**Benchtop glue dispensing robot**

**Who and why**
- Small lamp factories glue round lamp boards with silicone by hand. They want even beads, and an operator who loads one panel while another is glued.

**What it is**
- A benchtop robot with two work tables served by one glue head.

**Work and supplies**
- Panel of six joined lamp boards: 248 × 165 × 1.6 mm, with two 2.2 mm locating holes, 115 mm and 105 mm to either side of its middle.
- The bead runs round near each rim. Components stand inside it, so the tip must lean outward all the way round.
- Silicone in 300 ml cartridges: 49 mm diameter, up to 217 mm long, M15 × 1.5 nipple. Changed by hand, without tools.
- Luer lock tips, 230 V by an IEC 60320 lead, factory air at 5 to 7 bar.

**Targets**
- Travel: 500 mm across, 300 mm fore and aft, 100 mm up.
- Speed: 600 mm/s level, 300 mm/s up; the tip turns 360° at 720°/s.
- Load: 10 kg on each table; 5 kg of glue and added tooling on the head, beyond the head's own mass.
- Repeats a path within 0.1 mm.
- Bench space: 1,000 mm wide by 800 mm deep, with leads plugged in and tables moving.
- Mass: 65 kg at most, for two people to lift.

**Safety and upkeep**
- The head must not drop when power fails.
- One welded contact must not keep the drives live after an emergency stop.
- Dripped silicone must not reach the guides.
- Glue passages come apart for cleaning.

**Business**
- 300 machines a year, middle-priced: cost matters, but not above a steady bead.
- We are a small machine builder with a metal workshop. Casting tools and moulds cannot be paid back.
- Our fitters do not scrape or shim guides by hand.

## Design

**1. What the loads come to**
- A table with 10 kg of work moves about 12 kg. So does the cross axis, with lift, head and 5 kg on it.
- I accelerate level axes at 3 m/s²: 12 × 3 = 36 N, or about 46 N with friction.
- The lifting slide with its full load is 8.3 kg, which weighs 81 N. At 1.5 m/s² it needs 8.3 × 11.3 = 94 N, or about 105 N with friction and the motor's rotor.

**2. Fixed bridge, two tables that move**
- A bridge that travels over fixed tables would sweep over the one being loaded. With a fixed bridge, each table runs forward to the operator by itself.
- Two complete small machines would also work. But each would have a cross drive, lift, glue head and controls that stand idle while its table is loaded, which a middle price does not bear.
- The table units stand 248 mm apart. The long fixture sweeps from 306 mm in front of the machine's middle to 294 mm behind it, which the bench depth allows.

**3. A frame that is square when it is bolted**
- Most long pieces of the frame are 6063-T6 extrusions. In steel of the same section, the beam alone would gain 8 kg and use up the mass margin.
- The beam is 98 × 107 mm and spans 640 mm. Its two 4 mm walls alone give I = 2 × 428 × 47² = 1.9 million mm⁴, so 120 N in the middle bends it by 0.005 mm.
- Dowels locate floor, sides, cross bars, table beds, columns, beam and lift to each other. Fitters need no shims if the cross bars lie level, which still needs a tolerance sum.
- Both rail seats of a drive are milled in one set-up. One rail lies against a shoulder; the other floats until it is aligned.

**4. One belt drive, used four times**
- A screw of 10 mm lead would turn at 3,600 rpm for 600 mm/s, where a stepper has little torque left. A 20-tooth pulley on a 3 mm pitch belt moves 60 mm a turn and needs 600 rpm.
- Level axes use a 1.2 N m stepper. At half its holding torque it gives 0.6 / 0.00955 = 63 N, against 46 N.
- On the lift, half that motor's torque would not even carry the 81 N weight. The lift gets 2.1 N m, half of which gives about 110 N against 105 N. Its power-off brake of 2 N m holds 209 N.
- All four drives share idler, slide, tension cam, belt anchor, clamp and flag. The cam and its two clamping screws turn from the rails' side.
- Size 12 rails carry everything. With 81 N on the holder's axis, 165 mm from the cross rails, and rails 54 mm apart, the worst cross block is pulled with about 140 N, the lift's own weight included. The holder also hangs 60 mm to the side, which brings the block's load along the beam's height to about 70 N. It is rated at 2.84 kN.

**5. Keeping silicone off the guides**
- Each table unit has a flat cover 114 mm wide with skirts. The saddle passes under the skirts and rises outside them, so a drip runs off beside the rails.
- The cross rails face forward inside the beam, behind a fixed cover. The carriage reaches round it above and below. The lift's rails have a cover of their own.

**6. A tip that always leans outward**
- A 20° Luer adapter sits on a hollow spindle in two ball bearings, turned 1:1 by a short belt. Turning the whole valve would twist its air lines and glue tube.
- The valve stands still, and its 5 mm spigot enters the spindle through an O-ring.
- The nozzle clamps both inner rings, the spacers and the pulley. Unscrew it, loosen the pulley's set screw, lift off the valve, and the spindle slides out for cleaning.
- The motor gives 0.45 N m at half its holding torque. The O-ring's drag is still to be measured.
- The valve shuts upward, which draws back the last drop.

**7. Air round the cartridge, not inside it**
- Air only behind the plunger would put 0.7 × 23 / 1.5 = 11 MPa into the cartridge's plastic wall, and it would creep. A pressure tube round the whole cartridge leaves its wall unloaded.
- The tube's own 3 mm wall sees 0.7 × 25 / 3 = 6 MPa, and the 1.35 mm left at the cap's seal groove 14 MPa; 6061-T6 yields at about 240 MPa.
- With the air shut off and its line pulled from the cap, which turns too, the tube unscrews by hand and leaves the cartridge standing free. A quarter turn opens two vents while more than four turns of thread still hold.

**8. Holding the panel without touching the bead**
- Two pins, unequally placed, let the panel in one way only.
- Four turning hold-downs lap its edge by under 2 mm. The bead runs 7 mm inside the rim, so its middle passes 5 mm from the feet.
- Across the panel the lamps stand 75 mm apart. At 5 mm inside the rim the rings would be 76 mm wide, and neighbouring beads would cross by 1 mm. At 7 mm the rings are 72 mm wide and stand 3 mm apart.

**9. Stopping and power**
- The stop button has two contacts, each for its own relay, and both relays lie in series in the drives' supply. One that sticks cannot keep the drives live.
- The button sits at the left end of the panel, 45 mm clear of the fixtures. Between the mode and start buttons on the right, a fixture run forward would reach 15 mm over its head.
- Brake and valve drop at once; the relays follow about 0.2 s later, so the brake has set before the lift motor lets go. But one contact also feeds them both; if it sticks, only the controller can drop them. The other contact must cut that feed too.
- A capacitor carries the lift's driver for about 90 ms after a mains failure; the brake sets in 20 ms.
- Table wiring stays in the base. Leads and tubes of lift and head pass through a drag chain on the beam; those of the head then arch freely down to it.

**How the pieces are made**
- *Extrusions, 13 sections:* sides, nose, rear member, columns, beam, beds, saddles, covers, carriage and lift. Their dies cost little beside casting tools. Rail lands carry 1.5 mm of stock for milling.
- *Milled 6061-T6 plate:* tables, end blocks, head plate, shelves and spindle block.
- *Laser-cut sheet:* steel for floor, deck, air box, flags and clamps; aluminium for flat caps and covers.
- *Turned stainless steel 303:* spindle, nozzle and outlet cone, which touch glue.
- *Turned 6061-T6, anodised:* the cartridge holder.
- *Routed phenolic laminate:* the two fixtures.
- *Bought:* rails, motors, belts, drivers, power supply, valve, air parts, switches and drag chain.

**Assembly and service**
1. Fix the electrics to the floor and wire them; add sides, cross bars, nose and rear member.
2. Build each table's drive on the bench, bolt it to the cross bars and slide in the deck skins; then fit end blocks, covers and tables.
3. Build the beam with its drive and set it between the columns.
4. Build and mount the lift, lay the drag chain, then add the head, valve and holder.
5. Hang the air box, run the leads and tubes; test earth, leaks, homing and stop.
- Two flush screws free each deck skin. Drivers, relays, fuses and controller then unscrew from above.

**Check against the brief**
- Travel 500 × 300 × 100 mm: met. At its lowest the tip's edge is about 0.15 mm above the bare table.
- Speeds and loads: to be tested, since a stepper loses torque with speed. The calculated force leaves 17 N to spare on level axes but only about 5 N on the lift. The lift motor's torque curve must show 1.0 N m, which gives 105 N, at 300 rpm, or a stronger one is needed.
- Tip 360° at 720°/s: to be tested with the O-ring fitted.
- Repeat within 0.1 mm: to be tested. At 6,400 pulses a turn, one pulse is 60 / 6,400 = 0.009 mm. Rotor lag, belt stretch and play have still to be added.
- Even bead: not shown. The silicone's flow through the 0.84 mm tip has to be measured.
- Bench space: to be checked with the guard and the mains lead in place. Without them it is about 920 × 780 mm, with the other leads as drawn and the drag chain at its far end.
- Mass: to be weighed with the guard. The estimate without it is 57.5 kg, which leaves it 7.5 kg.
- Loading one table while the other is glued: missed until the loader's hands are guarded. Each table has its own panel fixture, since with only one the second table could not be loaded. The cartridge holder can pass above the inner rear corner of the fixture being loaded.
- Cartridge, tips, mains lead and air: met. The holder takes 217.5 mm of length.
- Head held without power, and drives cut with one welded contact: met by layout, to be tested. The feed of brake and valve has still to be changed.
- Drips and cleaning: met by layout, except inside the bought valve; its maker must say how that opens.
- Middle price: not costed. Dies, parts and labour must be summed for 300 a year.

**Weak spots still open**
- The steppers have no encoders, so a lost step shows only at the next homing. Homing after each panel must catch it, or the motors need encoders.
- Tables and cross axis have no brakes and can be pushed when power is off.
- The machine is open, and we must supply an interlocked guard that keeps the loader's hands from the head and the running table. Its reach and stopping distance have to be worked out, and it takes bench space and mass.
- The bead's distance from the components has to be checked on the real boards. From those drawn, its middle passes just under 4 mm away.
- Run forward, the fixtures cover the mode buttons and the ends of the keypad from above. These are then reached from the front, through a gap of 43 mm at the keypad.

**Hands near the head**
- The guard is not yet in the model that follows, and it holds up its release.

design.py (build123d, millimetres) builds the pieces and their assembly, and ends with product, the parts list, where each made piece names the folder of its shop programs. Part 1 of 5:

FILE: design.py
"""Benchtop glue dispensing robot: two tables (Y1, Y2) under a fixed bridge (X), a head (Z) and a turning nozzle (R)."""
import math
from functools import cache
from typing import NamedTuple

from build123d import *


# ---------------------------------------------------------------- Base
BASE_X, BASE_FRONT, BASE_REAR = 320, -249, 255  # half width, and the ends of the side members
FOOT_H, BASE_BOTTOM, BASE_TOP = 20, 23, 140
FOOT_Y, FLOOR_DOWEL_Y = 215, 185
SIDE_W, SIDE_WALL, SIDE_SOLE, T_SLOT_W, T_SLOT_LIP = 28, 6, 8, 8, 3
RIB_Z, RIB_H = (50, 126), 12  # ribs behind the two fine grooves take the column bolts
GROOVE_W, GROOVE_DEPTH = 1.2, 0.6  # the fine grooves of all extrusions
LEDGE_W, LEDGE_H = 16, 8
BAR_Y, BAR_W, BAR_H, BAR_PLAY, BAR_DOWEL_DEPTH = (-229, -9, 154), 40, 20, 0.25, 7  # cross bars
DECK_T, DECK_GAP, DECK_SCREW_X, DECK_SCREW_BEHIND, REAR_LIP = 2, 0.5, (240, 214), 14, 6
MIDDLE_SCREW_X = -40  # of the skin between the Y units
REAR_WALL, REAR_FLANGE, REAR_SOLE = 4, 13, 5
FLOOR_X, FLOOR_Y = 316, (-294, 257)
VENTS, VENT_PITCH, VENT_L, VENT_W, VENT_Y = 23, 20, 32, 6, -229  # air inlet in the floor
NOSE_WALL, NOSE_FLANGE, NOSE_CAP_T = 3, 5, 2
NOSE_FLAT, NOSE_REACH, NOSE_RECESS, SLOPE = 17, 62, 49, 42  # from the front of the base; the panel's slope
NOSE_CHIN_Z, NOSE_OPEN_Z = (77, 62), (56, 106)
NOSE_PORTS = ((-4.5, 111), (-16.5, 133), (-56, 89), (-4.5, 52), (-43, 29))  # the five screws of each cap
BUTTON_DOWN, START_X, MODE_X, STOP_X = 28, (-240, 275), (125, 175), -285  # on the sloped panel; no fixture reaches over the stop
BUTTON_D, STOP_D = 19, 22
KEYPAD_AT, KEYPAD, KEYPAD_CUT, KEYPAD_LAMP_AT = (6, -29.5), (134, 50), (122, 40), (44, -12)
KEYS = ((-39, -8.5), (-29, -8.5), (-19, -8.5), (3, 10.5), (3, -0.5), (16, 5.5), (30, 5.5), (42, 10.5), (42, -0.5),
        (15, -10.5), (31, -10.5))
ROCKER_AT, ROCKER_CUT = (237, 45), (28.5, 22)  # on the recessed face: x and height
USB_AT, USB_CUT, USB_EARS = (173, 50), (15, 8), 14
PENDANT_AT, PENDANT_CUT, PENDANT_EARS = (133, 45), (19.8, 11.4), 12.5  # D-sub shell E, IEC 60807-3
JACK_POST_H, JACK_THREAD, JACK_PITCH = 5, 2.845, 0.635  # 4-40 UNC
FAN_AT, FAN, FAN_T, FAN_PITCH = (0, 80), 80, 25, 71.5  # in the rear member
INLET_AT, INLET_CUT, INLET_R, INLET_EARS = (230, 70), (27.5, 32), 2, 20  # IEC 60320 C14
SOCKET_AT, SOCKET_D = (-240, 60), 16  # GX16 socket for the air box
SUPPLY_AT, RELAY_X, RELAY_Y = (130, -130), (207, 254), 50  # on the floor, under the skins
FUSES_AT, LIMITER_AT, RESERVE_AT = (229, 112), (230, -50), (-247, -70)
RELAY_SIZE, FUSES_SIZE, LIMITER_SIZE, RESERVE_SIZE, UNIT_EAR = (45, 52, 57), (36, 66, 30), (30, 36, 28), (45, 45, 62), 5
EARTH_X, EARTH_Y, EARTH_TURNS = (234, 204, 264), 200, ((90,), (90, -40), (100, 55))  # three studs, and the ways of their tags
REAR_BOND, NOSE_BOND, SIDE_BOND, TAG_T = (185, 45), (205, 38), (60, 88), 1  # earth tags on the walls: along, height
DRIVER_X, DRIVER_Y, DRIVER_EARS = {"z": -250, "x": -205, "y1": -45, "r": 0, "y2": 45}, 73, 56  # between bars and beds
BOARD_AT, BOARD, BOARD_T, BOARD_HOLES, STANDOFF_H = (-136, -130), (160, 110), 1.6, (75, 50), 10
PLUGS = {  # the controller's sockets, from the middle of the board
    **{f"{axis} driver": (-56 + 20 * k, 48) for k, axis in enumerate(DRIVER_X)}, "relay 1": (42, 48), "relay 2": (57, 48),
    **{f"{axis} home": (-73, 32 - 16 * k) for k, axis in enumerate(("x", "z", "r", "y1", "y2"))},
    "start 1": (-56, -48), "keypad": (-39, -48), "mode 1": (-22, -48), "pendant": (-5, -48), "usb": (14, -48),
    "mode 2": (32, -48), "start 2": (44, -48), "fan": (56, -48),
    "valve": (73, 32), "brake": (73, 18), "stop": (73, 2), "power": (72, -24)}

# ---------------------------------------------------------------- Bridge
COLUMN_W, COLUMN_D, COLUMN_Y, COLUMN_WALL = 36, 108, 176, 5
BRIDGE_TOP, CAP_T, CAP_PORTS, COLUMN_BOLT_Y = 484, 3, (11.5, 47.5), 34
TRUNK_Z, TRUNK_D, BEAM_WAY_Y = 88, 24, 191  # cable way from the base up the left column
BEAM_H, BEAM_WALL, BEAM_FRONT, BEAM_BACK = 98, 4, 33, -74  # front and back are measured from the web
WEB_Y, BEAM_Z = 156, BRIDGE_TOP - BEAM_H / 2
BEAM_BOSS, BEAM_BOSS_W, BEAM_BOSS_T, BEAM_DOWEL_T = 12, 39, (-12, -56), -1
BEAM_EXIT_X, GROMMET_HOLE = -303, 22
X_COVER, X_COVER_T, X_COVER_SCREWS = (700, 78), 3, (341, 16)
HATCH_X, HATCH_H, HATCH_T = (240, 319), 90, 2  # over the X motor
CARRIAGE_L, CARRIAGE_ARM, CARRIAGE_FLANGE, CARRIAGE_H = 90, (40.3, 43.7), (39, 45), 64

# ---------------------------------------------------------------- Belt drives
# A drive's own x runs along its travel, y across it, and z up from the motor's face.
WEB_T, LAND, LAND_TOP, LAND_STOCK, SHOULDER_T = 3, (19.5, 36), 9, 1.5, 6
RAIL_W, RAIL_H, RAIL_PITCH, RAIL_SINK = 12, 8, 25, 4.5  # miniature profile rail, size 12
BLOCK_W, BLOCK_L, BLOCK_H, BLOCK_HOLES = 27, 34.7, 13, (7.5, 10)
MOTOR_SQUARE, MOTOR_PITCH, MOTOR_PILOT, MOTOR_FLANGE, SHAFT_D, SHAFT_L = 56.4, 47.14, 38.1, 5, 8, 21  # NEMA 23
MOTOR_L, R_MOTOR_L, MOTOR_WINDOW, WINDOW_R = 56, 51, (-36, 31), 7
Z_MOTOR_SQUARE, Z_MOTOR_L, BRAKE_D, BRAKE_L = 60, 65, 56, 29  # NEMA 24, on the same holes and pilot
SKIM = 0.4  # milled off the extruded faces that blocks and tables sit on
BELT_W, BELT_MIDDLE = 12, 10.8
IDLER_BORE, IDLER_BEARINGS, IDLER_TRAVEL, AXLE_FOOT, AXLE_COLLAR, AXLE_SHORT = 10, (6.3, 11.3), 3, 8, 9.4, 0.4
SLIDE_X, SLIDE_W, SLIDE_T, SLIDE_SCREW_AT, SLIDE_ROOM = (-10, 12.5), 44, 7, (8, 14.7), 2.5  # the idler's slide, from its axle
CAM_AT, CAM_D, CAM_T, CAM_THROW, CAM_STEM, CAM_TOP, CAM_SLOT = (-2, -15.5), 11, 3, 2, 6, 6, (1, 1.5)
CAM_POCKET, CAM_POCKET_Y, CAM_HOLE = (11.1, 12.3), -13.9, 6.1  # in the slide, and in the web
ANCHOR_L, ANCHOR_Y, ANCHOR_Z, ANCHOR_SCREWS, CLAMP_SCREW_X, CLAMP_SCREW_Z = 42, 1, (4, 22), (14, 4.5), 7.5, 18.8
CLAMP_T, FLAG_T, FLAG_REACH, SENSOR_AHEAD, SENSOR_SCREWS, SENSOR_WAY = 3, 1.5, 34, 31, (-7, 3.5), 4.6
BUFFER_D, BUFFER_H, BUFFER_SEAT, OVERTRAVEL = 18, 12, 9.5, 3  # wider and higher than the rail, so the block's end meets it

# ---------------------------------------------------------------- Y units
Y_APART, Y_W, Y_H, Y_ENDS, Y_END_T = 248, 114, 30, (-249, 242), 6
Y_BAR, Y_BAR_H, Y_BOLT_W, Y_BOLT_BEHIND = 41.5, 13, 48, 8  # side bars of the bed
Y_COVER_T, Y_SKIRT, Y_SKIRT_T, Y_COVER_PLAY, Y_PIN, Y_END_SCREW = 2, 20.5, 4, 0.3, (52.5, 25.5), (46, 7)
SADDLE_L, SADDLE_T, WING_Z, CHEEK_Y = 100, 5, 14.5, (60, 72)
TABLE, TABLE_T, TABLE_Z, TABLE_GRID, TABLE_SCREWS_AT = (150, 200), 8, 34, 40, (30, 66)
FIXTURE, FIXTURE_T, FIXTURE_SHIFT, FIXTURE_EDGE = (300, 200), 8, -14, 91.5
FIXTURE_HOLES = ((121, 7), (106, 5), (68, 5), (28, 5), (13, 7), (1, 5), (-52, 5))  # place, diameter
FIXTURE_SLOT, FIXTURE_SLOT_W, FIXTURE_RECESS, FIXTURE_RECESS_DEPTH, FIXTURE_RECESS_R = (-45, -18), 6, (236, 154), 2, 8
MAGNET_AT, MAGNET_D, MAGNET_T = (135, 91.5), 6, 3
PANEL_PIN_X, PANEL_PIN_DEPTH, HOLD_DOWN_H = (-115, 105), 5.5, 10  # the pins stand unequal, so a panel fits one way only
LAMP_D, LAMP_PITCH, LAMP_T, HOLD_DOWN_X, HOLD_DOWN_Y = 86, (81, 75), 1.6, 131, 30
HOLD_DOWN_LAP, BEAD_INSET = 2, 7  # the feet take only the panel's edge, and the bead runs further in from the rim

# ---------------------------------------------------------------- Z unit
X_POSE, Z_FOOT, Z_WEB_Y = -242, 303, 97
Z_W, Z_L, Z_END_T, Z_BACK, Z_FRONT, Z_WALL = 78, 299, 10, (-14, -8), 31, 4
Z_LAND, Z_LAND_TOP, Z_LAND_T, Z_IDLER_BAY = 15, 19, 6, 20.5
Z_COVER, Z_COVER_T, Z_COVER_SCREW_Y = (41, 55), 3, 14
Z_SADDLE, Z_SADDLE_T, Z_CHEEK, Z_CHEEK_TOP = (-51, 39), 7, (41, 53), 57
HOOD_H, HOOD_SIDE, HOOD_GROOVES, HOOD_PORTS, HOOD_WAY = 84, -92, (-25, -51, -70), (34.5, (-20, -86.5)), 222
HOOD_BACK = -99  # the back wall stands out round the brake, and leaves a vent behind the top plate

# ---------------------------------------------------------------- Drag chain
LINK_PITCH, LINK_H, LINK_W, LINK_BEND = 28, 20, 38, 30
LINKS_BELOW, LINKS_TURNING, LINKS_ABOVE = 12, 6, 10
CHAIN_START, CHAIN_Y, CHAIN_END_HOLES = -251, 211, (21, 33)
BRACKET_T, BRACKET_W, BRACKET_LEGS = 2, 34, (36, 35)  # carries the chain's moving end

# ---------------------------------------------------------------- Head, from the nozzle's axis on top of the motor shelf
HEAD_AT = (-212, 2, 360)
PLATE_Y = (30, 38)
PLATE_OUTLINE = ((-130, 156), (-130, 110), (-83, 110), (-83, -12), (-16, -12), (-16, -40), (23, -40), (23, 156))
SHELF_T, SHELF_X, SHELF_FRONT, SHELF_R = 8, (-77, -19), -30, 2
EAR, UPPER_PLATE_Z, LOWER_PLATE_Z = 13, (-8, 2), (-39, -29)  # the two arms of the spindle block
SPINE_Y, STEM_NECK, BEARING_SHOULDER, SPINDLE_FIXING_Z = 20, -38, 14, (-3, -34)
R_CENTRES, R_BELT_Z, STEM_SPACER_L, R_SHIFT = 48, (-18.5, -12.5), 6, 0.55
STEM_D, STEM_TOP, STEM_FLAG_Z, STEM_BORE, STEM_THREAD, STEM_RELIEF, STEM_SHOULDER = 13, 26, 8.5, 4, 9, 6.7, 10.5
STEM_SCREW, SPACER_BORE, PULLEY_FLAT, PULLEY_FLAT_Z = 8, 8.1, 3.5, (-26.5, -20.5)
STEM_DRAW = 1  # the thread's relief runs up into the lower bearing, so that the nozzle clamps the rings
STEM_FLATS, NOZZLE_FLATS, CONE_FLATS, FLATS_L = 11, 9, 27, 7  # for spanners
SWIVEL_BORE, SWIVEL_DEPTH, SWIVEL_GROOVE, SWIVEL_RING_Z = 5.4, 11, 7.4, (22.5, 24.5)
NOZZLE_D, NOZZLE_END, ADAPTER_THREAD, TIP_SLANT, TIP_L = 11, -68, 6.5, 20, 40
VALVE, VALVE_Z, VALVE_NOSE_Z, VALVE_STROKE = 26, (53, 84, 143), 27, 2
TAIL_D, TAIL_COLLAR, TAIL_COLLAR_T, TAIL_PLAY, ADJUSTER_POCKET = 3, 6, 2, 0.5, (152, 157)  # the needle's stop
MOUNT_X, MOUNT_H, MOUNT_FLANGE_T, MOUNT_LIP, MOUNT_SCREW_AT = (-27, 16), 50, 6, 2, (-21.5, (76, 96))  # the valve's spacer
MOUNT_PIN_Z, KEYWAY_W, KEYWAY_DEPTH = (62, 96), 4.04, 5.5
MOUNT_CHANNEL = VALVE + 0.15  # takes the widest valve, and keeps the narrowest one's spigot clear in the stem
AIR_PORT_Z, GLUE_PORT_Z, ELBOW_H = (137, 101), 62, 13
HOLDER_AT, HOLDER_SHELF_T, HOLDER_NECK, SLIT_W = (-90, -26, 139), 16, 44, 4
HOLDER_SHELF_OUTLINE = ((-44, 56), (-44, -14), (-26, -14), (-6, -36), (41, -36), (41, 56))  # from the holder's axis
CLAMP_SCREW_AT = (-34, -14)
HOLDER_D, HOLDER_BORE, HOLDER_FLOOR, COLLAR_TOP, TUBE_TOP = 56, 50, 3, 19, 230
CARTRIDGE_D, CARTRIDGE_BORE, CARTRIDGE_L, NIPPLE_L = 49, 46, 215, 15  # 300 ml cartridge; the holder takes 217 of length
TUBE_THREAD, CAP_THREAD, CONE_THREAD, NIPPLE_THREAD = 55, 52, 24, 15  # M55x1.5, M52x1, M24x1.5, M15x1.5
HOLDER_CAP_T, CAP_THREAD_L, CAP_SPIGOT, CAP_PIN_X = 9.5, 5, 50.9, 17
HOLDER_RING, GLAND_H, SEAL_BORE, SEAL_BORE_TOP, TUBE_NOSE_TOP = (50, 1.5), 1.2, 53, 6, 7  # O-rings squeezed 20%
HOLDER_VENT_D, HOLDER_VENT_Z = 3, 9
CONE_TOP, CONE_BARREL, NIPPLE_END, NIPPLE_RUN_OUT = 1.4, 20, -15, 4.5
CONE_D, CONE_RIB_Z, CONE_GROOVE = 30, (-25.5, -28, -30.5, -33), (1, 0.5)
FINE_PITCH, CONE_PITCH, RELIEF_L, RECESS_L, COLLAR_FLANGE = 1, 1.5, 2, 3, 6
G18, G18_PITCH, G18_CORE, PORT_DEPTH = 9.73, 0.907, 8.8, 8  # pipe thread G1/8

# ---------------------------------------------------------------- Air box, from the middle of its face on the column
AIR_AT, AIR_BOX, AIR_T = (-BASE_X - COLUMN_W, 176.5, 387), (76, 97, 198), 1.5
AIR_FRONT_X, GAUGE_Z, THROTTLE_Z, REGULATOR_Z = -40, 50, 0, -51
GAUGE_D, THROTTLE_D, REGULATOR_D, BULKHEAD_D, AIR_INLET_D, BULKHEAD_L = 40, 16, 30, 12, 14, 15
OUTLET_X, OUTLET_Y, SILENCER_AT = (-56, -39, -22), 35.5, (-54, 13)
AIR_SOCKET_AT, AIR_INLET_AT, AIR_VENTS, AIR_VENT_D = (-58, -6), (-46.5, 18), ((-47, -17), (-25, 0)), 16
STRAP_Y, STRAP_T, STRAP_LEG = (-40, 20), 3, 22
SOLENOID_AT, SOLENOID_HOLES, SOLENOID_W, SOLENOID_T = (-38, 9.5), (27, 9), 27, 18  # on the pan's rear wall: x and z
REGULATOR_BODY, REGULATOR_PORT_Y, TWIN_PORTS, BOX_ELBOW_H, BOX_ELBOW_REACH, TUBE_BEND = 35, -28, 6.5, 12, 21, 20
FILTER_AT = (-388, 160, 160)

# ---------------------------------------------------------------- Standard parts
PITCH = {3: 0.5, 4: 0.7, 5: 0.8, 6: 1, 8: 1.25}
CLEARANCE = {3: 3.4, 4: 4.5, 5: 5.5, 6: 6.6, 8: 9}
COUNTERBORE = {3: 6.2, 4: 8, 5: 9.5}
CAP, BUTTON, COUNTERSUNK = "ISO4762", "ISO7380", "ISO10642"
HEADS = {  # diameter, height, socket
    CAP: {3: (5.5, 3, 2.5), 4: (7, 4, 3), 5: (8.5, 5, 4), 6: (10, 6, 5), 8: (13, 8, 6)},
    BUTTON: {3: (5.7, 1.65, 2), 4: (7.6, 2.2, 2.5)},
    COUNTERSUNK: {3: (6.72, 1.86, 2), 4: (8.96, 2.48, 2.5)}}
BEARINGS = {685: (5, 6.9, 7.3, 11, 5), 688: (8, 10.6, 11, 16, 5)}  # bore, inner ring, outer ring, outside, width
SLIP, PIN_PRESS, AXLE_PRESS = 0.02, 0.025, 0.03  # play and interference of reamed fits
PRESS = 0.01  # on bearings: more would pinch the balls, so they go in with retaining compound
DRILL_POINT = 0.3  # length of a 118 degree point, in diameters


class Toothing(NamedTuple):
    pitch: float
    teeth: int  # of the pulleys
    back: float  # above the pitch line
    land: float  # below it
    tooth: float
    groove: float  # width

    @property
    def radius(self):
        return self.teeth * self.pitch / math.tau


HTD3 = Toothing(3, 20, 0.8, 0.38, 1.15, 2)
GT2 = Toothing(2, 24, 0.38, 0.25, 0.7, 1.3)

# ================================================================ Places
UP, DOWN, LEFT, RIGHT, FRONT, BACK = (0, 0, 1), (0, 0, -1), (-1, 0, 0), (1, 0, 0), (0, -1, 0), (0, 1, 0)
WORLD = Location()
CUT = Mode.SUBTRACT


def pm(half, about=0):
    return about - half, about + half


def frame(origin, x_dir, z_dir):
    return Plane(origin, x_dir=x_dir, z_dir=z_dir).location


def seats(on, normal, xs, ys, zs):
    """Places at every combination of the coordinates in the frame 'on', each with its z along the normal."""
    xs, ys, zs = (v if isinstance(v, (tuple, list)) else (v,) for v in (xs, ys, zs))
    across = BACK if normal[0] else RIGHT
    return [on * frame((x, y, z), across, normal) for x in xs for y in ys for z in zs]


class Drive(NamedTuple):
    """A belt axis: where its parts lie along the travel."""
    joint: str
    on: Location
    motor: float
    idler: float
    slide: float  # middle of the four blocks, as drawn
    anchor: float
    travel: tuple
    blocks: float  # half the distance between two blocks
    rail: float  # length
    rail_y: float = 27
    land: float = LAND_TOP
    home: int = -1  # the end at which it homes

    @property
    def rail_middle(self):
        return self.slide + sum(self.travel) / 2

    @property
    def rail_holes(self):
        count = int((self.rail - 10) // RAIL_PITCH) + 1
        return [(k - (count - 1) / 2) * RAIL_PITCH for k in range(count)]

    @property
    def sensor(self):
        along = self.anchor + self.travel[self.home > 0] + self.home * SENSOR_AHEAD
        return self.on * frame((along, 0, WEB_T), (-self.home, 0, 0), UP)

    def at(self, along, across=0, up=0):
        return self.on * Pos(along, across, up)


Y1, Y2 = (Drive(name, frame((x, 0, BASE_TOP), BACK, UP), 208, -197, -137, -134, (-5, 295), 32, 400)
          for name, x in zip(("y1", "y2"), pm(Y_APART / 2)))
X = Drive("x", frame((0, WEB_Y, BEAM_Z), RIGHT, FRONT), 289, -306.5, X_POSE, X_POSE, (-9, 491), 30, 600)
Z = Drive("z", frame((X_POSE, Z_WEB_Y, Z_FOOT), UP, FRONT), 257, 32, 170, 152, (-68, 32), 18, 175, 22, Z_LAND_TOP, 1)
YS, DRIVES = (Y1, Y2), (Y1, Y2, X, Z)
IDLERS = [d.at(d.idler) * Rot(0, 0, math.degrees((d.motor - d.idler) % HTD3.pitch / HTD3.radius)) for d in DRIVES]
CAMS = [d.at(d.idler + CAM_AT[0], CAM_AT[1] + CAM_THROW) for d in DRIVES]

SIDES = [Pos(x, 0, 0) for x in pm(BASE_X)]
SIDE_MIDDLE = BASE_X - SIDE_W / 2
BAR_Z = BASE_TOP - DECK_T - BAR_H
BARS = [Pos(0, y, BAR_Z) for y in BAR_Y]
NOSE, REAR = Pos(0, BASE_FRONT, 0), Pos(0, BASE_REAR, 0)
NOSE_CAPS = [Pos(-BASE_X, BASE_FRONT, 0), Pos(BASE_X - NOSE_CAP_T, BASE_FRONT, 0)]
PANEL = Location((0, BASE_FRONT - NOSE_FLAT, BASE_TOP), (SLOPE, 0, 0))
RECESS = frame((0, BASE_FRONT - NOSE_RECESS, 0), RIGHT, FRONT)
REAR_FACE = frame((0, BASE_REAR + REAR_WALL, 0), LEFT, BACK)
START_BUTTONS, MODE_BUTTONS, STOP = (seats(PANEL, UP, xs, -BUTTON_DOWN, 0) for xs in (START_X, MODE_X, STOP_X))
KEYPAD_PLACE, ROCKER, USB, PENDANT = PANEL * Pos(KEYPAD_AT), RECESS * Pos(ROCKER_AT), RECESS * Pos(USB_AT), RECESS * Pos(PENDANT_AT)
FAN_PLACE, INLET, REAR_SOCKET = (REAR_FACE * Pos(-x, z) for x, z in (FAN_AT, INLET_AT, SOCKET_AT))
SUPPLY, RESERVE = (Pos(*at, BASE_BOTTOM) for at in (SUPPLY_AT, RESERVE_AT))
FUSES, LIMITER = (frame((*at, BASE_BOTTOM), BACK, UP) for at in (FUSES_AT, LIMITER_AT))
RELAYS, EARTHS = seats(WORLD, UP, RELAY_X, RELAY_Y, BASE_BOTTOM), seats(WORLD, UP, EARTH_X, EARTH_Y, BASE_BOTTOM)
EARTH_TAGS = [stud * Location((0, 0, (k + 1) * TAG_T), (0, 0, turn)) for stud, turns in zip(EARTHS, EARTH_TURNS) for k, turn in enumerate(turns)]
EARTH_LOCKS = [stud * Pos(0, 0, (len(turns) + 1) * TAG_T) for stud, turns in zip(EARTHS, EARTH_TURNS)]
DRIVERS = {axis: Pos(x, DRIVER_Y, BASE_BOTTOM) for axis, x in DRIVER_X.items()}
CONTROLLER = Pos(*BOARD_AT, BASE_BOTTOM + STANDOFF_H)
STANDOFFS = seats(CONTROLLER, UP, *map(pm, BOARD_HOLES), -STANDOFF_H)
BONDS = (seats(REAR, FRONT, REAR_BOND[0], 0, REAR_BOND[1]) + seats(NOSE, BACK, NOSE_BOND[0], 0, NOSE_BOND[1])
         + seats(SIDES[1], LEFT, -SIDE_W, *SIDE_BOND))
DECK = Pos(0, 0, BASE_TOP - DECK_T)
DECK_STRIPS = [DECK * Pos(x, 0) for x in pm(Y_APART / 2)]

COLUMNS = [Pos(x, COLUMN_Y, 0) for x in pm(BASE_X + COLUMN_W / 2)]
COLUMN_CAPS = [column * Pos(0, 0, BRIDGE_TOP - CAP_T) for column in COLUMNS]
X_COVER_Z = WEB_Y - COLUMN_Y + COLUMN_D / 2
BEAM_EXIT = Pos(BEAM_EXIT_X, BEAM_WAY_Y, BRIDGE_TOP)
TRUNK, BEAM_WAY = seats(SIDES[0], RIGHT, SIDE_W, COLUMN_Y, TRUNK_Z) + seats(SIDES[0], RIGHT, 0, BEAM_WAY_Y, BEAM_Z)
HOOD_EXIT = seats(Z.on, DOWN, HOOD_WAY, 0, HOOD_BACK)[0]

Y_BED = (Y_ENDS[0] + Y_END_T, Y_ENDS[1] - Y_END_T)
Y_END_BLOCKS = [[y.at(Y_BED[1]), y.at(Y_BED[0]) * Rot(0, 0, 180)] for y in YS]
TABLES = [y.at(y.slide, 0, TABLE_Z) for y in YS]
FIXTURE_PLACES = [table * Pos(FIXTURE_SHIFT, 0, TABLE_T) for table in TABLES]
FIXTURE_TOPS = [place * Pos(0, 0, FIXTURE_T) for place in FIXTURE_PLACES]
FIXTURE_PLACE, PANEL_OF_LAMPS = FIXTURE_PLACES[0], FIXTURE_TOPS[0]  # the second fixture is drawn empty
LAMPS = [Pos(row * LAMP_PITCH[0], y) for row in (-1, 0, 1) for y in pm(LAMP_PITCH[1] / 2)]
LAMP_PARTS = [PANEL_OF_LAMPS * lamp * Rot(0, 0, 25 + 51 * k) * Pos(29 if k % 3 else 16, 0, LAMP_T) for lamp in LAMPS for k in range(7)]
LAMP_RAIL_Y = (LAMP_PITCH[1] + LAMP_D) / 2
PANEL_PINS = [top * Pos(x, y) for top in FIXTURE_TOPS for x, y in zip(PANEL_PIN_X, pm(LAMP_RAIL_Y))]
MAGNETS = [at for top in FIXTURE_TOPS for at in seats(top, UP, *map(pm, MAGNET_AT), 0)]
HOLD_DOWNS = [top * Location((end * HOLD_DOWN_X, y, 0), (0, 0, 90 - 90 * end))
              for top in FIXTURE_TOPS for end in (-1, 1) for y in pm(HOLD_DOWN_Y)]

HEAD = Pos(HEAD_AT)
R_MOTOR = HEAD * frame((-R_CENTRES, 0, 0), RIGHT, DOWN)
R_PULLEYS = [HEAD * frame((-R_CENTRES, 0, sum(R_BELT_Z) / 2), RIGHT, DOWN), HEAD * Pos(0, 0, sum(R_BELT_Z) / 2)]
R_BEARINGS = [HEAD * Pos(0, 0, z) for z in (-BEARINGS[688][4], STEM_NECK)]
R_SPACERS = [R_BEARINGS[0] * Pos(0, 0, -STEM_SPACER_L), R_BEARINGS[1] * Pos(0, 0, BEARINGS[688][4])]
DRAG_SCREW, KEEPER_SCREW = seats(HEAD, FRONT, 0, -EAR, (-BEARINGS[688][4] / 2, STEM_NECK + BEARINGS[688][4] + 1.5))
R_SENSOR = HEAD * frame((0, PLATE_Y[0], STEM_FLAG_Z + FLAG_T / 2), LEFT, FRONT)
TIP = Location((0, 0, NOZZLE_END - 4), (0, -TIP_SLANT, 0))
HOLDER = HEAD * Pos(HOLDER_AT)
CONE_END = GLUE_PORT_Z + ELBOW_H - HOLDER_AT[2]
GLUE_ELBOWS = [HEAD * frame((0, -VALVE / 2, GLUE_PORT_Z), LEFT, FRONT), HOLDER * frame((0, 0, CONE_END), RIGHT, DOWN)]
AIR_ELBOWS = [HEAD * frame((0, -VALVE / 2, z), RIGHT, FRONT) for z in AIR_PORT_Z]
CLAMP_HANDLE = seats(HOLDER, FRONT, *CLAMP_SCREW_AT, -HOLDER_SHELF_T / 2)

AIR = Pos(AIR_AT)
AIR_HALF_Y, AIR_HALF_Z = AIR_BOX[1] / 2, AIR_BOX[2] / 2
GAUGE, THROTTLE, REGULATOR = seats(AIR, FRONT, AIR_FRONT_X, -AIR_HALF_Y, (GAUGE_Z, THROTTLE_Z, REGULATOR_Z))
BULKHEADS = seats(AIR, UP, OUTLET_X, OUTLET_Y, AIR_HALF_Z)
AIR_INLET, = seats(AIR, DOWN, *AIR_INLET_AT, -AIR_HALF_Z)
SILENCER, = seats(AIR, UP, *SILENCER_AT, AIR_HALF_Z)
AIR_SOCKET, = seats(AIR, DOWN, *AIR_SOCKET_AT, -AIR_HALF_Z)
SOLENOID = AIR * frame((SOLENOID_AT[0], AIR_HALF_Y - AIR_T, SOLENOID_AT[1]), DOWN, FRONT)
SOLENOID_PORTS = [SOLENOID * frame((x, side * SOLENOID_W / 2, SOLENOID_T / 2), UP, (0, side, 0)) * Rot(0, 0, turn)
                  for x, side, turn in ((-9.5, 1, -90), (9.5, 1, 0), (0, -1, -35), (-16, -1, 60), (16, -1, 0))]  # open, shut, supply, two exhausts
REGULATOR_PORTS = [AIR * frame((AIR_FRONT_X, REGULATOR_PORT_Y, REGULATOR_Z), BACK, way) * Location((0, 0, REGULATOR_BODY / 2), (0, 0, turn))
                   for way, turn in ((UP, 0), (DOWN, 24), (RIGHT, 90))]  # inlet, outlet, gauge
BOX_ELBOWS = SOLENOID_PORTS[:4] + REGULATOR_PORTS
GAUGE_ELBOW = GAUGE * frame((0, 0, -31), FRONT, DOWN) * Rot(0, 0, -35)
INLET_Y = AIR_INLET * frame((0, 0, -BULKHEAD_L), RIGHT, DOWN)
FILTER = Pos(FILTER_AT)
FILTER_PORTS = [FILTER * frame((-20, 0, -13), BACK, LEFT), FILTER * frame((0, -20, -13), RIGHT, FRONT)]  # gauge, inlet

# The two valve tubes and the two leads of R arch over the Z unit as one bundle: places on its middle line, z along it
ARCH = [frame(at, Vector(BACK).cross(Vector(way)), way) for at, way in (
    ((-264, 206, 623), (0, -0.4, 1)), ((-244, 185, 657), (0.6, -0.55, 0.7)), ((-210, 152, 687), (0.7, -0.65, 0.4)), ((-174, 120, 698), (0.7, -0.7, 0)))]
OVER_AIR_BOX = frame((-344, 212, 523), BACK, RIGHT)
R_LEAD_TIE = frame((-314, 10, 422), BACK, (-0.6, 0, 1))

LINKS = LINKS_BELOW + LINKS_TURNING + LINKS_ABOVE
CHAIN_RADIUS = LINK_PITCH / 2 / math.sin(math.radians(LINK_BEND / 2))


def chain_pins(travel):
    """The drag chain's pins (x, z), with the carriage moved by travel: a lower run, a half circle and an upper run."""
    low = BRIDGE_TOP + LINK_H / 2
    end = CHAIN_START + (LINKS_BELOW - LINKS_ABOVE) * LINK_PITCH + travel
    bend = CHAIN_START + LINKS_BELOW * LINK_PITCH + travel / 2

    def on_path(along):
        turn = min(max((along - bend) / CHAIN_RADIUS, 0), math.pi)
        straight = along - bend - turn * CHAIN_RADIUS
        return bend + CHAIN_RADIUS * math.sin(turn) + straight * math.cos(turn), low + CHAIN_RADIUS * (1 - math.cos(turn))

    for _ in range(8):
        along, pins = CHAIN_START, [(CHAIN_START, low)]
        for _ in range(LINKS):
            along += LINK_PITCH
            for _ in range(6):
                along += LINK_PITCH - math.dist(on_path(along), pins[-1])
            pins.append(on_path(along))
        bend += (end - pins[-1][0]) / 2
    return pins


def chain_angles(travel):
    pins = chain_pins(travel)
    return [abs(math.degrees(math.atan2(b[1] - a[1], b[0] - a[0]))) for a, b in zip(pins, pins[1:])]


CHAIN = [Location((x, CHAIN_Y, z), (0, -angle, 0)) for (x, z), angle in zip(chain_pins(0), chain_angles(0))]
CHAIN_ENDS = [Pos(x, CHAIN_Y, z) for x, z in chain_pins(0)[::LINKS]]
CHAIN_BRACKET = Pos(CHAIN_ENDS[1].position.X - 30, Z_WEB_Y - HOOD_BACK, CHAIN_ENDS[1].position.Z - LINK_H / 2)


# ================================================================ Fixings
class Fixing:
    """Screws or studs of one size, with one list of seats for each unit that has them.

    Screws on what moves, and set screws, go in with thread locker; threads that carry glue or air take sealant.
    grip: what the screw passes before its thread; sunk: depth of the counterbore; through: wall that is tapped through.
    """
    screws = []

    def __init__(self, name, standard, size, length, grip, *units, sunk=0, through=0):
        self.name, self.standard, self.size, self.length, self.grip = name, standard, size, length, grip
        self.units, self.sunk, self.through = units, sunk, through
        self.places = [seat for unit in units for seat in unit]
        if standard:
            Fixing.screws.append(self)


# Base
FEET = Fixing("Foot", None, 8, 20, BASE_BOTTOM - FOOT_H, seats(WORLD, DOWN, pm(SIDE_MIDDLE), pm(FOOT_Y), FOOT_H), through=SIDE_SOLE)
FLOOR_SCREWS = Fixing("Floor screw", BUTTON, 4, 8, BASE_BOTTOM - FOOT_H,
                      seats(WORLD, DOWN, pm(SIDE_MIDDLE), (-150, 0, 150), FOOT_H),
                      seats(NOSE, DOWN, (-250, 0, 250), -NOSE_RECESS / 2, FOOT_H),
                      seats(REAR, DOWN, (-250, 0, 250), -REAR_FLANGE / 2, FOOT_H), through=SIDE_SOLE)
BAR_SCREWS = Fixing("Bar screw", CAP, 5, 16, 9, *(seats(bar, UP, pm(BASE_X - SIDE_W - LEDGE_W / 2), pm(BAR_W / 4), 9) for bar in BARS),
                    sunk=BAR_H - 9, through=LEDGE_H)
# Dowels square the axes: floor to sides, sides to cross bars, bars to Y beds; sides to columns, columns to beam, carriage to Z unit
FLOOR_DOWELS = [seats(WORLD, DOWN, x, pm(-FLOOR_DOWEL_Y), BASE_BOTTOM) for x in pm(SIDE_MIDDLE)]
BAR_DOWELS = [seats(bar, UP, pm(BASE_X - SIDE_W - LEDGE_W / 2), 0, 0) for bar in BARS[::2]]
BED_DOWELS = [seats(y.on, UP, BAR_Y[::2], 0, 0) for y in YS]
NOSE_SCREWS = Fixing("Nose screw", CAP, 5, 45, BAR_W, seats(BARS[0], BACK, pm(100) + pm(255), BAR_W / 2, BAR_H / 2), through=NOSE_FLANGE)
NOSE_CAP_SCREWS = Fixing("Nose cap screw", BUTTON, 3, 8, NOSE_CAP_T,
                         *([seats(NOSE, way, way[0] * BASE_X, y, z)[0] for y, z in NOSE_PORTS] for way in (LEFT, RIGHT)))
REAR_SCREWS = Fixing("Rear screw", CAP, 5, 16, REAR_WALL, seats(REAR, BACK, pm(SIDE_MIDDLE), REAR_WALL, RIB_Z))
DECK_SCREWS = Fixing("Deck screw", COUNTERSUNK, 3, 8, DECK_T,
                     *(seats(bar, UP, (*pm(x), MIDDLE_SCREW_X), DECK_SCREW_BEHIND, BAR_H + DECK_T) for bar, x in zip(BARS, DECK_SCREW_X)))
USB_SCREWS = Fixing("USB screw", BUTTON, 3, 8, NOSE_WALL, seats(USB, UP, pm(USB_EARS), 0, 0))
JACK_POSTS = Fixing("Jack post", None, 3, 5, 1, seats(PENDANT, UP, pm(PENDANT_EARS), 0, 1), through=NOSE_WALL)
FAN_SCREWS = Fixing("Fan screw", CAP, 4, 30, FAN_T + 0.8,
                    seats(FAN_PLACE, DOWN, pm(FAN_PITCH / 2), pm(FAN_PITCH / 2), -REAR_WALL - FAN_T - 0.8), through=REAR_WALL)
INLET_SCREWS = Fixing("Inlet screw", BUTTON, 3, 8, 3, seats(INLET, UP, pm(INLET_EARS), 0, 3), through=REAR_WALL)
SUPPLY_SCREWS = Fixing("Supply screw", BUTTON, 4, 6, BASE_BOTTOM - FOOT_H, seats(SUPPLY, DOWN, pm(75), pm(25), FOOT_H - BASE_BOTTOM))
DRIVER_SCREWS = Fixing("Driver screw", CAP, 3, 6, 3, *(seats(driver, UP, 0, pm(DRIVER_EARS), 3) for driver in DRIVERS.values()), through=3)
RELAY_SCREWS = Fixing("Relay screw", CAP, 3, 5, 2, *(seats(at, UP, 0, pm(size[1] / 2 + UNIT_EAR), 2) for at, size in (
    *[(relay, RELAY_SIZE) for relay in RELAYS], (FUSES, FUSES_SIZE), (LIMITER, LIMITER_SIZE), (RESERVE, RESERVE_SIZE))), through=3)
EARTH_SCREWS = Fixing("Earth screw", BUTTON, 4, 16, 3 + 2 * TAG_T, seats(WORLD, DOWN, EARTH_X, EARTH_Y, FOOT_H))
BOND_SCREWS = Fixing("Bonding screw", BUTTON, 4, 6, 2 * TAG_T, *([bond * Pos(0, 0, 2 * TAG_T)] for bond in BONDS), through=SIDE_WALL)
STANDOFF_SCREWS = Fixing("Standoff screw", BUTTON, 3, 8, 3, [seats(post, DOWN, 0, 0, FOOT_H - BASE_BOTTOM)[0] for post in STANDOFFS])
BOARD_SCREWS = Fixing("Board screw", BUTTON, 3, 6, BOARD_T, seats(CONTROLLER, UP, *map(pm, BOARD_HOLES), BOARD_T))

# Bridge: the bolts sit inside the columns
INWARD = tuple(zip(COLUMNS, (LEFT, RIGHT), (1, -1)))
COLUMN_BOLTS = Fixing("Column bolt", CAP, 8, 20, COLUMN_WALL,
                      *(seats(column, way, side * (COLUMN_W / 2 - COLUMN_WALL), pm(COLUMN_BOLT_Y), RIB_Z) for column, way, side in INWARD))
COLUMN_DOWELS = [seats(column, way, side * COLUMN_W / 2, 0, RIB_Z) for column, way, side in INWARD]
BEAM_BOLTS = Fixing("Beam bolt", CAP, 6, 20, COLUMN_WALL,
                    *(seats(X.on, way, way[0] * (BASE_X + COLUMN_WALL), pm(BEAM_BOSS_W), BEAM_BOSS_T) for way in (LEFT, RIGHT)))
BEAM_DOWELS = [seats(X.on, way, way[0] * BASE_X, pm(BEAM_BOSS_W), BEAM_DOWEL_T) for way in (LEFT, RIGHT)]
COLUMN_CAP_SCREWS = Fixing("Column cap screw", COUNTERSUNK, 3, 10, CAP_T, *(seats(cap, UP, *map(pm, CAP_PORTS), CAP_T) for cap in COLUMN_CAPS))
X_COVER_FIXING = Fixing("X cover screw", BUTTON, 4, 8, X_COVER_T,
                        *(seats(X.on, UP, x, pm(X_COVER_SCREWS[1]), X_COVER_Z + X_COVER_T) for x in pm(X_COVER_SCREWS[0])), through=COLUMN_WALL)
HATCH_SCREWS = Fixing("Hatch screw", BUTTON, 3, 6, HATCH_T,
                      seats(X.on, DOWN, (HATCH_X[0] + 7, HATCH_X[1] - 7), pm(BEAM_BOSS_W), BEAM_BACK - HATCH_T), through=BEAM_WALL)

# Belt drives
BELT_INSIDE, BELT_OUTSIDE, BELT_EDGE = HTD3.radius - HTD3.land, HTD3.radius + HTD3.back, BELT_MIDDLE + BELT_W / 2
ANCHOR_GROOVES, GROOVE_ROOT = [k * HTD3.pitch for k in range(-6, 7)], BELT_INSIDE - HTD3.tooth - 0.1
RAIL_SCREWS = Fixing("Rail screw", CAP, 3, 8, RAIL_H - RAIL_SINK,
                     *(seats(d.at(d.rail_middle), UP, d.rail_holes, pm(d.rail_y), d.land + RAIL_H - RAIL_SINK) for d in DRIVES))
BUFFERS = Fixing("Buffer screw", BUTTON, 4, 16, BUFFER_SEAT,
                 *(seats(d.at(d.rail_middle), UP, pm((d.travel[1] - d.travel[0] + BLOCK_L + BUFFER_D) / 2 + d.blocks + OVERTRAVEL),
                         pm(d.rail_y), d.land + BUFFER_SEAT) for d in DRIVES), through=LAND_TOP)
BLOCKS = [seats(d.at(d.slide), UP, pm(d.blocks), pm(d.rail_y), d.land) for d in DRIVES]
BLOCK_SCREWS = Fixing("Block screw", BUTTON, 3, 6, 3,
                      *([seat for block in blocks for seat in seats(block, UP, *map(pm, BLOCK_HOLES), BLOCK_H + 3)] for blocks in BLOCKS), sunk=4)
MOTOR_SCREWS = Fixing("Motor screw", CAP, 4, 12, MOTOR_FLANGE,
                      *(seats(motor, DOWN, pm(MOTOR_PITCH / 2), pm(MOTOR_PITCH / 2), -MOTOR_FLANGE)
                        for motor in [d.at(d.motor) for d in DRIVES] + [R_MOTOR]), through=LAND_TOP)
SENSORS = [d.sensor for d in DRIVES] + [R_SENSOR]
SENSOR_FIXING = Fixing("Sensor screw", BUTTON, 3, 6, 2.5, *(seats(sensor, UP, SENSOR_SCREWS[0], pm(SENSOR_SCREWS[1]), 2.5) for sensor in SENSORS))
IDLER_TOP = IDLER_BEARINGS[1] + BEARINGS[685][4]
IDLER_SCREWS = Fixing("Idler screw", BUTTON, 3, 6, 0.5 + AXLE_SHORT, *(seats(d.at(d.idler), UP, 0, 0, IDLER_TOP + 0.5) for d in DRIVES))
SLIDE_SCREWS = Fixing("Slide screw", CAP, 4, 10, WEB_T + 0.8,
                      *(seats(d.at(d.idler), UP, SLIDE_SCREW_AT[0], pm(SLIDE_SCREW_AT[1]), WEB_T + 0.8) for d in DRIVES), through=SLIDE_T)
ANCHOR_FIXING = Fixing("Anchor screw", BUTTON, 3, 10, 3,
                       *(seats(d.at(d.anchor), UP, pm(ANCHOR_SCREWS[0]), ANCHOR_SCREWS[1], ANCHOR_Z[1] + 3) for d in (Y1, Y2, X)), sunk=4)
Z_ANCHOR_FIXING = Fixing("Z anchor screw", BUTTON, 3, 20, 13,
                         seats(Z.at(Z.anchor), UP, pm(ANCHOR_SCREWS[0]), ANCHOR_SCREWS[1], ANCHOR_Z[1] + 13), sunk=4)
CLAMP_SCREWS = Fixing("Belt screw", CAP, 3, 14, BELT_OUTSIDE - ANCHOR_Y + FLAG_T,
                      *(seats(d.at(d.anchor), FRONT, pm(CLAMP_SCREW_X), ANCHOR_Y - FLAG_T, CLAMP_SCREW_Z) for d in DRIVES), through=CLAMP_T)
BELT_CLAMPS = [d.on * frame((d.anchor, BELT_OUTSIDE + CLAMP_T, 0), RIGHT, FRONT) for d in DRIVES]
FLAGS = [d.on * frame((d.anchor, ANCHOR_Y - FLAG_T / 2, 0), (-d.home, 0, 0), (0, d.home, 0)) for d in DRIVES]
SET_SCREWS = [seats(d.at(d.motor), RIGHT, SHAFT_D / 2 + 3.5, 0, BELT_MIDDLE)[0] for d in DRIVES] + [
    seats(pulley, RIGHT, SHAFT_D / 2 + reach, 0, -8)[0] for pulley, reach in zip(R_PULLEYS, (3.5, 4))]

# Y units
BED_SCREWS = Fixing("Bed screw", CAP, 5, 20, 7 + DECK_T,
                    *(seats(y.on, UP, [bar + Y_BOLT_BEHIND for bar in BAR_Y], pm(Y_BOLT_W), 7) for y in YS), sunk=Y_BAR_H - 7)
Y_END_SCREWS = Fixing("End block screw", COUNTERSUNK, 4, 12, Y_END_T,
                      *(seats(end, RIGHT, Y_END_T, pm(Y_END_SCREW[0]), Y_END_SCREW[1]) for ends in Y_END_BLOCKS for end in ends))
COVER_PINS = [seats(end, LEFT, 0, pm(Y_PIN[0]), Y_PIN[1]) for ends in Y_END_BLOCKS for end in ends]
TABLE_SCREWS = Fixing("Table screw", CAP, 5, 12, 2.5, *(seats(table, UP, *map(pm, TABLE_SCREWS_AT), 2.5) for table in TABLES), sunk=TABLE_T - 2.5)
TABLE_DOWELS = [seats(table, UP, 0, pm(TABLE_SCREWS_AT[1]), 0) for table in TABLES]
FIXTURE_FLOOR = FIXTURE_T - FIXTURE_RECESS_DEPTH
FIXTURE_SCREWS = Fixing("Fixture screw", COUNTERSUNK, 4, 12, FIXTURE_FLOOR,
                        *(seats(table, UP, pm(1.5 * TABLE_GRID), pm(TABLE_GRID), TABLE_T + FIXTURE_FLOOR) for table in TABLES), through=TABLE_T)
HOLD_DOWN_SCREWS = Fixing("Hold-down screw", BUTTON, 3, 16, HOLD_DOWN_H,
                          *([place * Pos(0, 0, HOLD_DOWN_H) for place in HOLD_DOWNS[k:k + 4]] for k in (0, 4)), through=FIXTURE_T)

# Z unit, chain and head
Z_MOUNT_SCREWS = Fixing("Z unit screw", CAP, 5, 12, 6, seats(X.at(X.slide), DOWN, pm(25), pm(CARRIAGE_H - 7), CARRIAGE_FLANGE[0]), through=6)
Z_DOWELS = seats(X.at(X.slide), UP, 0, pm(CARRIAGE_H - 7), CARRIAGE_FLANGE[1])
Z_END_SCREWS = Fixing("Z end screw", BUTTON, 3, 16, Z_END_T,
                      *(seats(Z.on, way, end, pm(Z_W / 2 - Z_WALL), (sum(Z_BACK) / 2, Z_LAND_TOP - 2.5)) for way, end in ((LEFT, 0), (RIGHT, Z_L))))
HOOD_SCREWS = Fixing("Hood screw", BUTTON, 3, 16, Z_END_T, seats(Z.on, RIGHT, Z_L, pm(HOOD_PORTS[0]), HOOD_PORTS[1]))
Z_COVER_SCREWS = Fixing("Z cover screw", COUNTERSUNK, 3, 10, Z_COVER_T,
                        *(seats(Z.on, UP, end, pm(Z_COVER_SCREW_Y), Z_COVER[1]) for end in (Z_END_T / 2, Z_L - Z_END_T / 2)))
BRACKET_SCREWS = Fixing("Bracket screw", BUTTON, 4, 6, BRACKET_T, seats(CHAIN_BRACKET, BACK, pm(9), BRACKET_T, 10 - BRACKET_LEGS[0]), through=Z_WALL)
CHAIN_SEATS = [seats(end, UP, [-x for x in CHAIN_END_HOLES], 0, 3 - LINK_H / 2) for end in CHAIN_ENDS]
CHAIN_SCREWS = Fixing("Chain screw", BUTTON, 4, 8, 3, CHAIN_SEATS[0])
CHAIN_BOLTS = Fixing("Chain bolt", BUTTON, 4, 12, 3 + BRACKET_T, CHAIN_SEATS[1])
PLATE_GRIP, PLATE_SUNK = 3.5, 4.5  # the heads in the head plate lie flush
HEAD_SCREWS = Fixing("Head screw", CAP, 4, 12, PLATE_GRIP,
                     seats(Z.at(Z.slide), UP, (Z_SADDLE[0] + 8, Z_SADDLE[1] - 6), pm(sum(Z_CHEEK) / 2), Z_CHEEK_TOP + PLATE_GRIP), sunk=PLATE_SUNK)
HEAD_DOWELS = seats(Z.at(Z.slide), UP, sum(Z_SADDLE) / 2, pm(sum(Z_CHEEK) / 2), Z_CHEEK_TOP)
SPINDLE_DOWELS, VALVE_DOWELS = (seats(HEAD, FRONT, 0, PLATE_Y[0], zs) for zs in (SPINDLE_FIXING_Z, MOUNT_PIN_Z))

SHELF_SCREWS = Fixing("Shelf screw", CAP, 4, 12, PLATE_GRIP,
                      seats(HEAD, BACK, pm(14, -R_CENTRES), PLATE_Y[0] + PLATE_GRIP, -SHELF_T / 2),
                      seats(HEAD, BACK, pm(8.5), PLATE_Y[0] + PLATE_GRIP, SPINDLE_FIXING_Z),
                      seats(HEAD, BACK, (-120, -92, -60), PLATE_Y[0] + PLATE_GRIP, HOLDER_AT[2] - HOLDER_SHELF_T / 2), sunk=PLATE_SUNK)
VALVE_SCREWS = Fixing("Valve screw", CAP, 4, 20, PLATE_Y[0] - PLATE_SUNK - VALVE / 2,
                      seats(HEAD, BACK, pm(8.5), PLATE_Y[0] - PLATE_SUNK, VALVE_Z[0] + 7), sunk=PLATE_SUNK)  # in the spacer
MOUNT_SCREWS = Fixing("Spacer screw", CAP, 4, 12, MOUNT_FLANGE_T,
                      seats(HEAD, FRONT, MOUNT_SCREW_AT[0], PLATE_Y[0] - MOUNT_FLANGE_T, MOUNT_SCREW_AT[1]), through=PLATE_Y[1] - PLATE_Y[0])
CLAMP_FIXING = Fixing("Clamp handle", None, 5, 25, SLIT_W / 2 - CLAMP_SCREW_AT[1], CLAMP_HANDLE)

# Air box and filter regulator
STRAP_MIDDLE = sum(STRAP_Y) / 2
STRAP_SCREWS = Fixing("Strap screw", BUTTON, 4, 8, STRAP_T, seats(AIR, LEFT, -STRAP_T, pm(18, STRAP_MIDDLE), pm(70)), through=COLUMN_WALL)
AIR_BOX_SCREWS = Fixing("Air box screw", BUTTON, 3, 6, AIR_T,
                        *(seats(AIR, way, 8 - STRAP_LEG, pm(18, STRAP_MIDDLE), way[2] * AIR_HALF_Z) for way in (UP, DOWN)), through=STRAP_T)
SOLENOID_SCREWS = Fixing("Solenoid screw", BUTTON, 3, 25, AIR_T + SOLENOID_T, seats(SOLENOID, DOWN, pm(SOLENOID_HOLES[0]), SOLENOID_HOLES[1], -AIR_T))
FILTER_SCREWS = Fixing("Filter screw", BUTTON, 4, 8, 2, seats(FILTER, LEFT, AIR_AT[0] - FILTER_AT[0] - 2, pm(19), 15), through=COLUMN_WALL)


# ================================================================ Features
def rectangle(xs, ys, radius=0, mode=Mode.ADD):
    """In a sketch: a rectangle between two pairs of limits."""
    with Locations((sum(xs) / 2, sum(ys) / 2)):
        size = abs(xs[1] - xs[0]), abs(ys[1] - ys[0])
        RectangleRounded(*size, radius, mode=mode) if radius else Rectangle(*size, mode=mode)


def block(xs, ys, zs, mode=Mode.ADD):
    with Locations((sum(xs) / 2, sum(ys) / 2, sum(zs) / 2)):
        Box(*(abs(b - a) for a, b in (xs, ys, zs)), mode=mode)


def hexagon(across, zs, mode=Mode.ADD):
    with BuildSketch(Plane.XY.offset(zs[0])) as outline:
        RegularPolygon(across / 2, 6, major_radius=False)
    extrude(outline.sketch, zs[1] - zs[0], mode=mode)


def turned(*profile, at=(WORLD,), mode=Mode.ADD):
    """A profile of (diameter, z), revolved about z at each place."""
    corners = list(dict.fromkeys((d / 2, 0, z) for d, z in profile))
    solid = Solid.revolve(Face(Wire.make_polygon(corners)), 360, Axis.Z)
    add([place * solid for place in at], mode=mode)


def rod(d, zs, bore=0, **where):
    turned((bore, zs[0]), (d, zs[0]), (d, zs[1]), (bore, zs[1]), **where)


def flats(across, zs):
    """Two flats for a spanner."""
    for side in (-1, 1):
        block((side * across / 2, side * across), pm(across), zs, CUT)


def within(own, places):
    """The places as a piece sees them that stands at 'own'."""
    return [own.inverse() * place for place in places]


def drill(places, d, depth, start=0, point=False):
    """Plain holes, down from each place."""
    turned((0, -start), (d, -start), (d, -depth), (0, -depth - point * DRILL_POINT * d), at=places, mode=CUT)


def window(place, size, depth, radius):
    with BuildSketch(Plane(place)) as outline:
        RectangleRounded(*size, radius)
    extrude(outline.sketch, -depth, mode=CUT)


def dowel_holes(places, d, depth, along, play=SLIP):
    """Up from each place: a round hole locates, and a short slot takes up the error in their distance."""
    drill(places[:1], d + SLIP, -depth)
    with BuildSketch(Plane(places[1])) as slot:
        SlotCenterToCenter(1, d + play, rotation=along)
    extrude(slot.sketch, depth, mode=CUT)


def holes(*fixings, own=WORLD, unit=None, through=0):
    """What a fixing needs of each piece on its way: counterbore or countersink, clearance, thread and core hole."""
    for f in fixings:
        clear, pitch, wall = CLEARANCE[f.size], PITCH[f.size], through or f.through
        if f.standard == COUNTERSUNK:
            head = HEADS[COUNTERSUNK][f.size][0]
            profile = [(0, 0), (head, 0), (clear, (clear - head) / 2), (clear, -f.grip)]
        elif f.sunk:
            profile = [(0, f.sunk), (COUNTERBORE[f.size], f.sunk), (COUNTERBORE[f.size], 0), (clear, 0), (clear, -f.grip)]
        else:
            profile = [(0, 0), (clear, 0), (clear, -f.grip)] if f.grip else [(0, 0)]
        if f.grip >= f.length:
            profile += [(0, -f.grip)]
        elif wall:
            profile += [(f.size, -f.grip), (f.size, -f.grip - wall), (0, -f.grip - wall)]
        else:
            thread, core = f.length + 1.5 * pitch, f.size - pitch
            profile += [(f.size, -f.grip), (f.size, -thread), (core, -thread), (core, -thread - 3 * pitch),
                        (0, -thread - 3 * pitch - DRILL_POINT * core)]
        turned(*profile, at=within(own, f.places if unit is None else f.units[unit]), mode=CUT)


# ================================================================ Base
def side_section():
    inside = (SIDE_WALL, SIDE_W - SIDE_WALL)
    (low_under, low_over), (high_under, high_over) = (pm(RIB_H / 2, z) for z in RIB_Z)
    with BuildSketch() as section:
        rectangle((0, SIDE_W), (BASE_BOTTOM, BASE_TOP))
        fillet(section.vertices().group_by(Axis.X)[0], 1)
        rectangle((SIDE_W, SIDE_W + LEDGE_W), (BAR_Z - LEDGE_H, BAR_Z))
        rectangle(inside, (BASE_BOTTOM + SIDE_SOLE, low_under), 1, CUT)
        rectangle(inside, (low_over, high_under), 2, CUT)
        rectangle(inside, (high_over, BASE_TOP - T_SLOT_LIP), 1, CUT)  # T-slot for M5 slot nuts
        rectangle(pm(T_SLOT_W / 2, SIDE_W / 2), (high_over + 1, BASE_TOP), mode=CUT)
        for z in RIB_Z:
            rectangle((0, GROOVE_DEPTH), pm(GROOVE_W / 2, z), mode=CUT)
    return section.sketch


def make_left_side():
    own = SIDES[0]
    with BuildPart() as side:
        extrude(Plane.XZ.offset(-BASE_REAR) * side_section(), BASE_REAR - BASE_FRONT, dir=FRONT)
        holes(FEET, BAR_SCREWS, REAR_SCREWS, own=own)
        holes(FLOOR_SCREWS, COLUMN_BOLTS, own=own, unit=0)
        drill(within(own, COLUMN_DOWELS[0]), 6 - PIN_PRESS, 8, point=True)
        drill(within(own, FLOOR_DOWELS[0]), 5 - PIN_PRESS, SIDE_SOLE)
        drill(within(own, [left for left, _ in BAR_DOWELS]), 5 - PIN_PRESS, LEDGE_H)
        drill(seats(WORLD, LEFT, 0, COLUMN_Y, TRUNK_Z), TRUNK_D, SIDE_W)
    return side.part


def make_right_side():
    with BuildPart() as side:
        add(mirror(make_left_side(), Plane.YZ, mode=Mode.PRIVATE))
        holes(BOND_SCREWS, own=SIDES[1], unit=2)
    return side.part
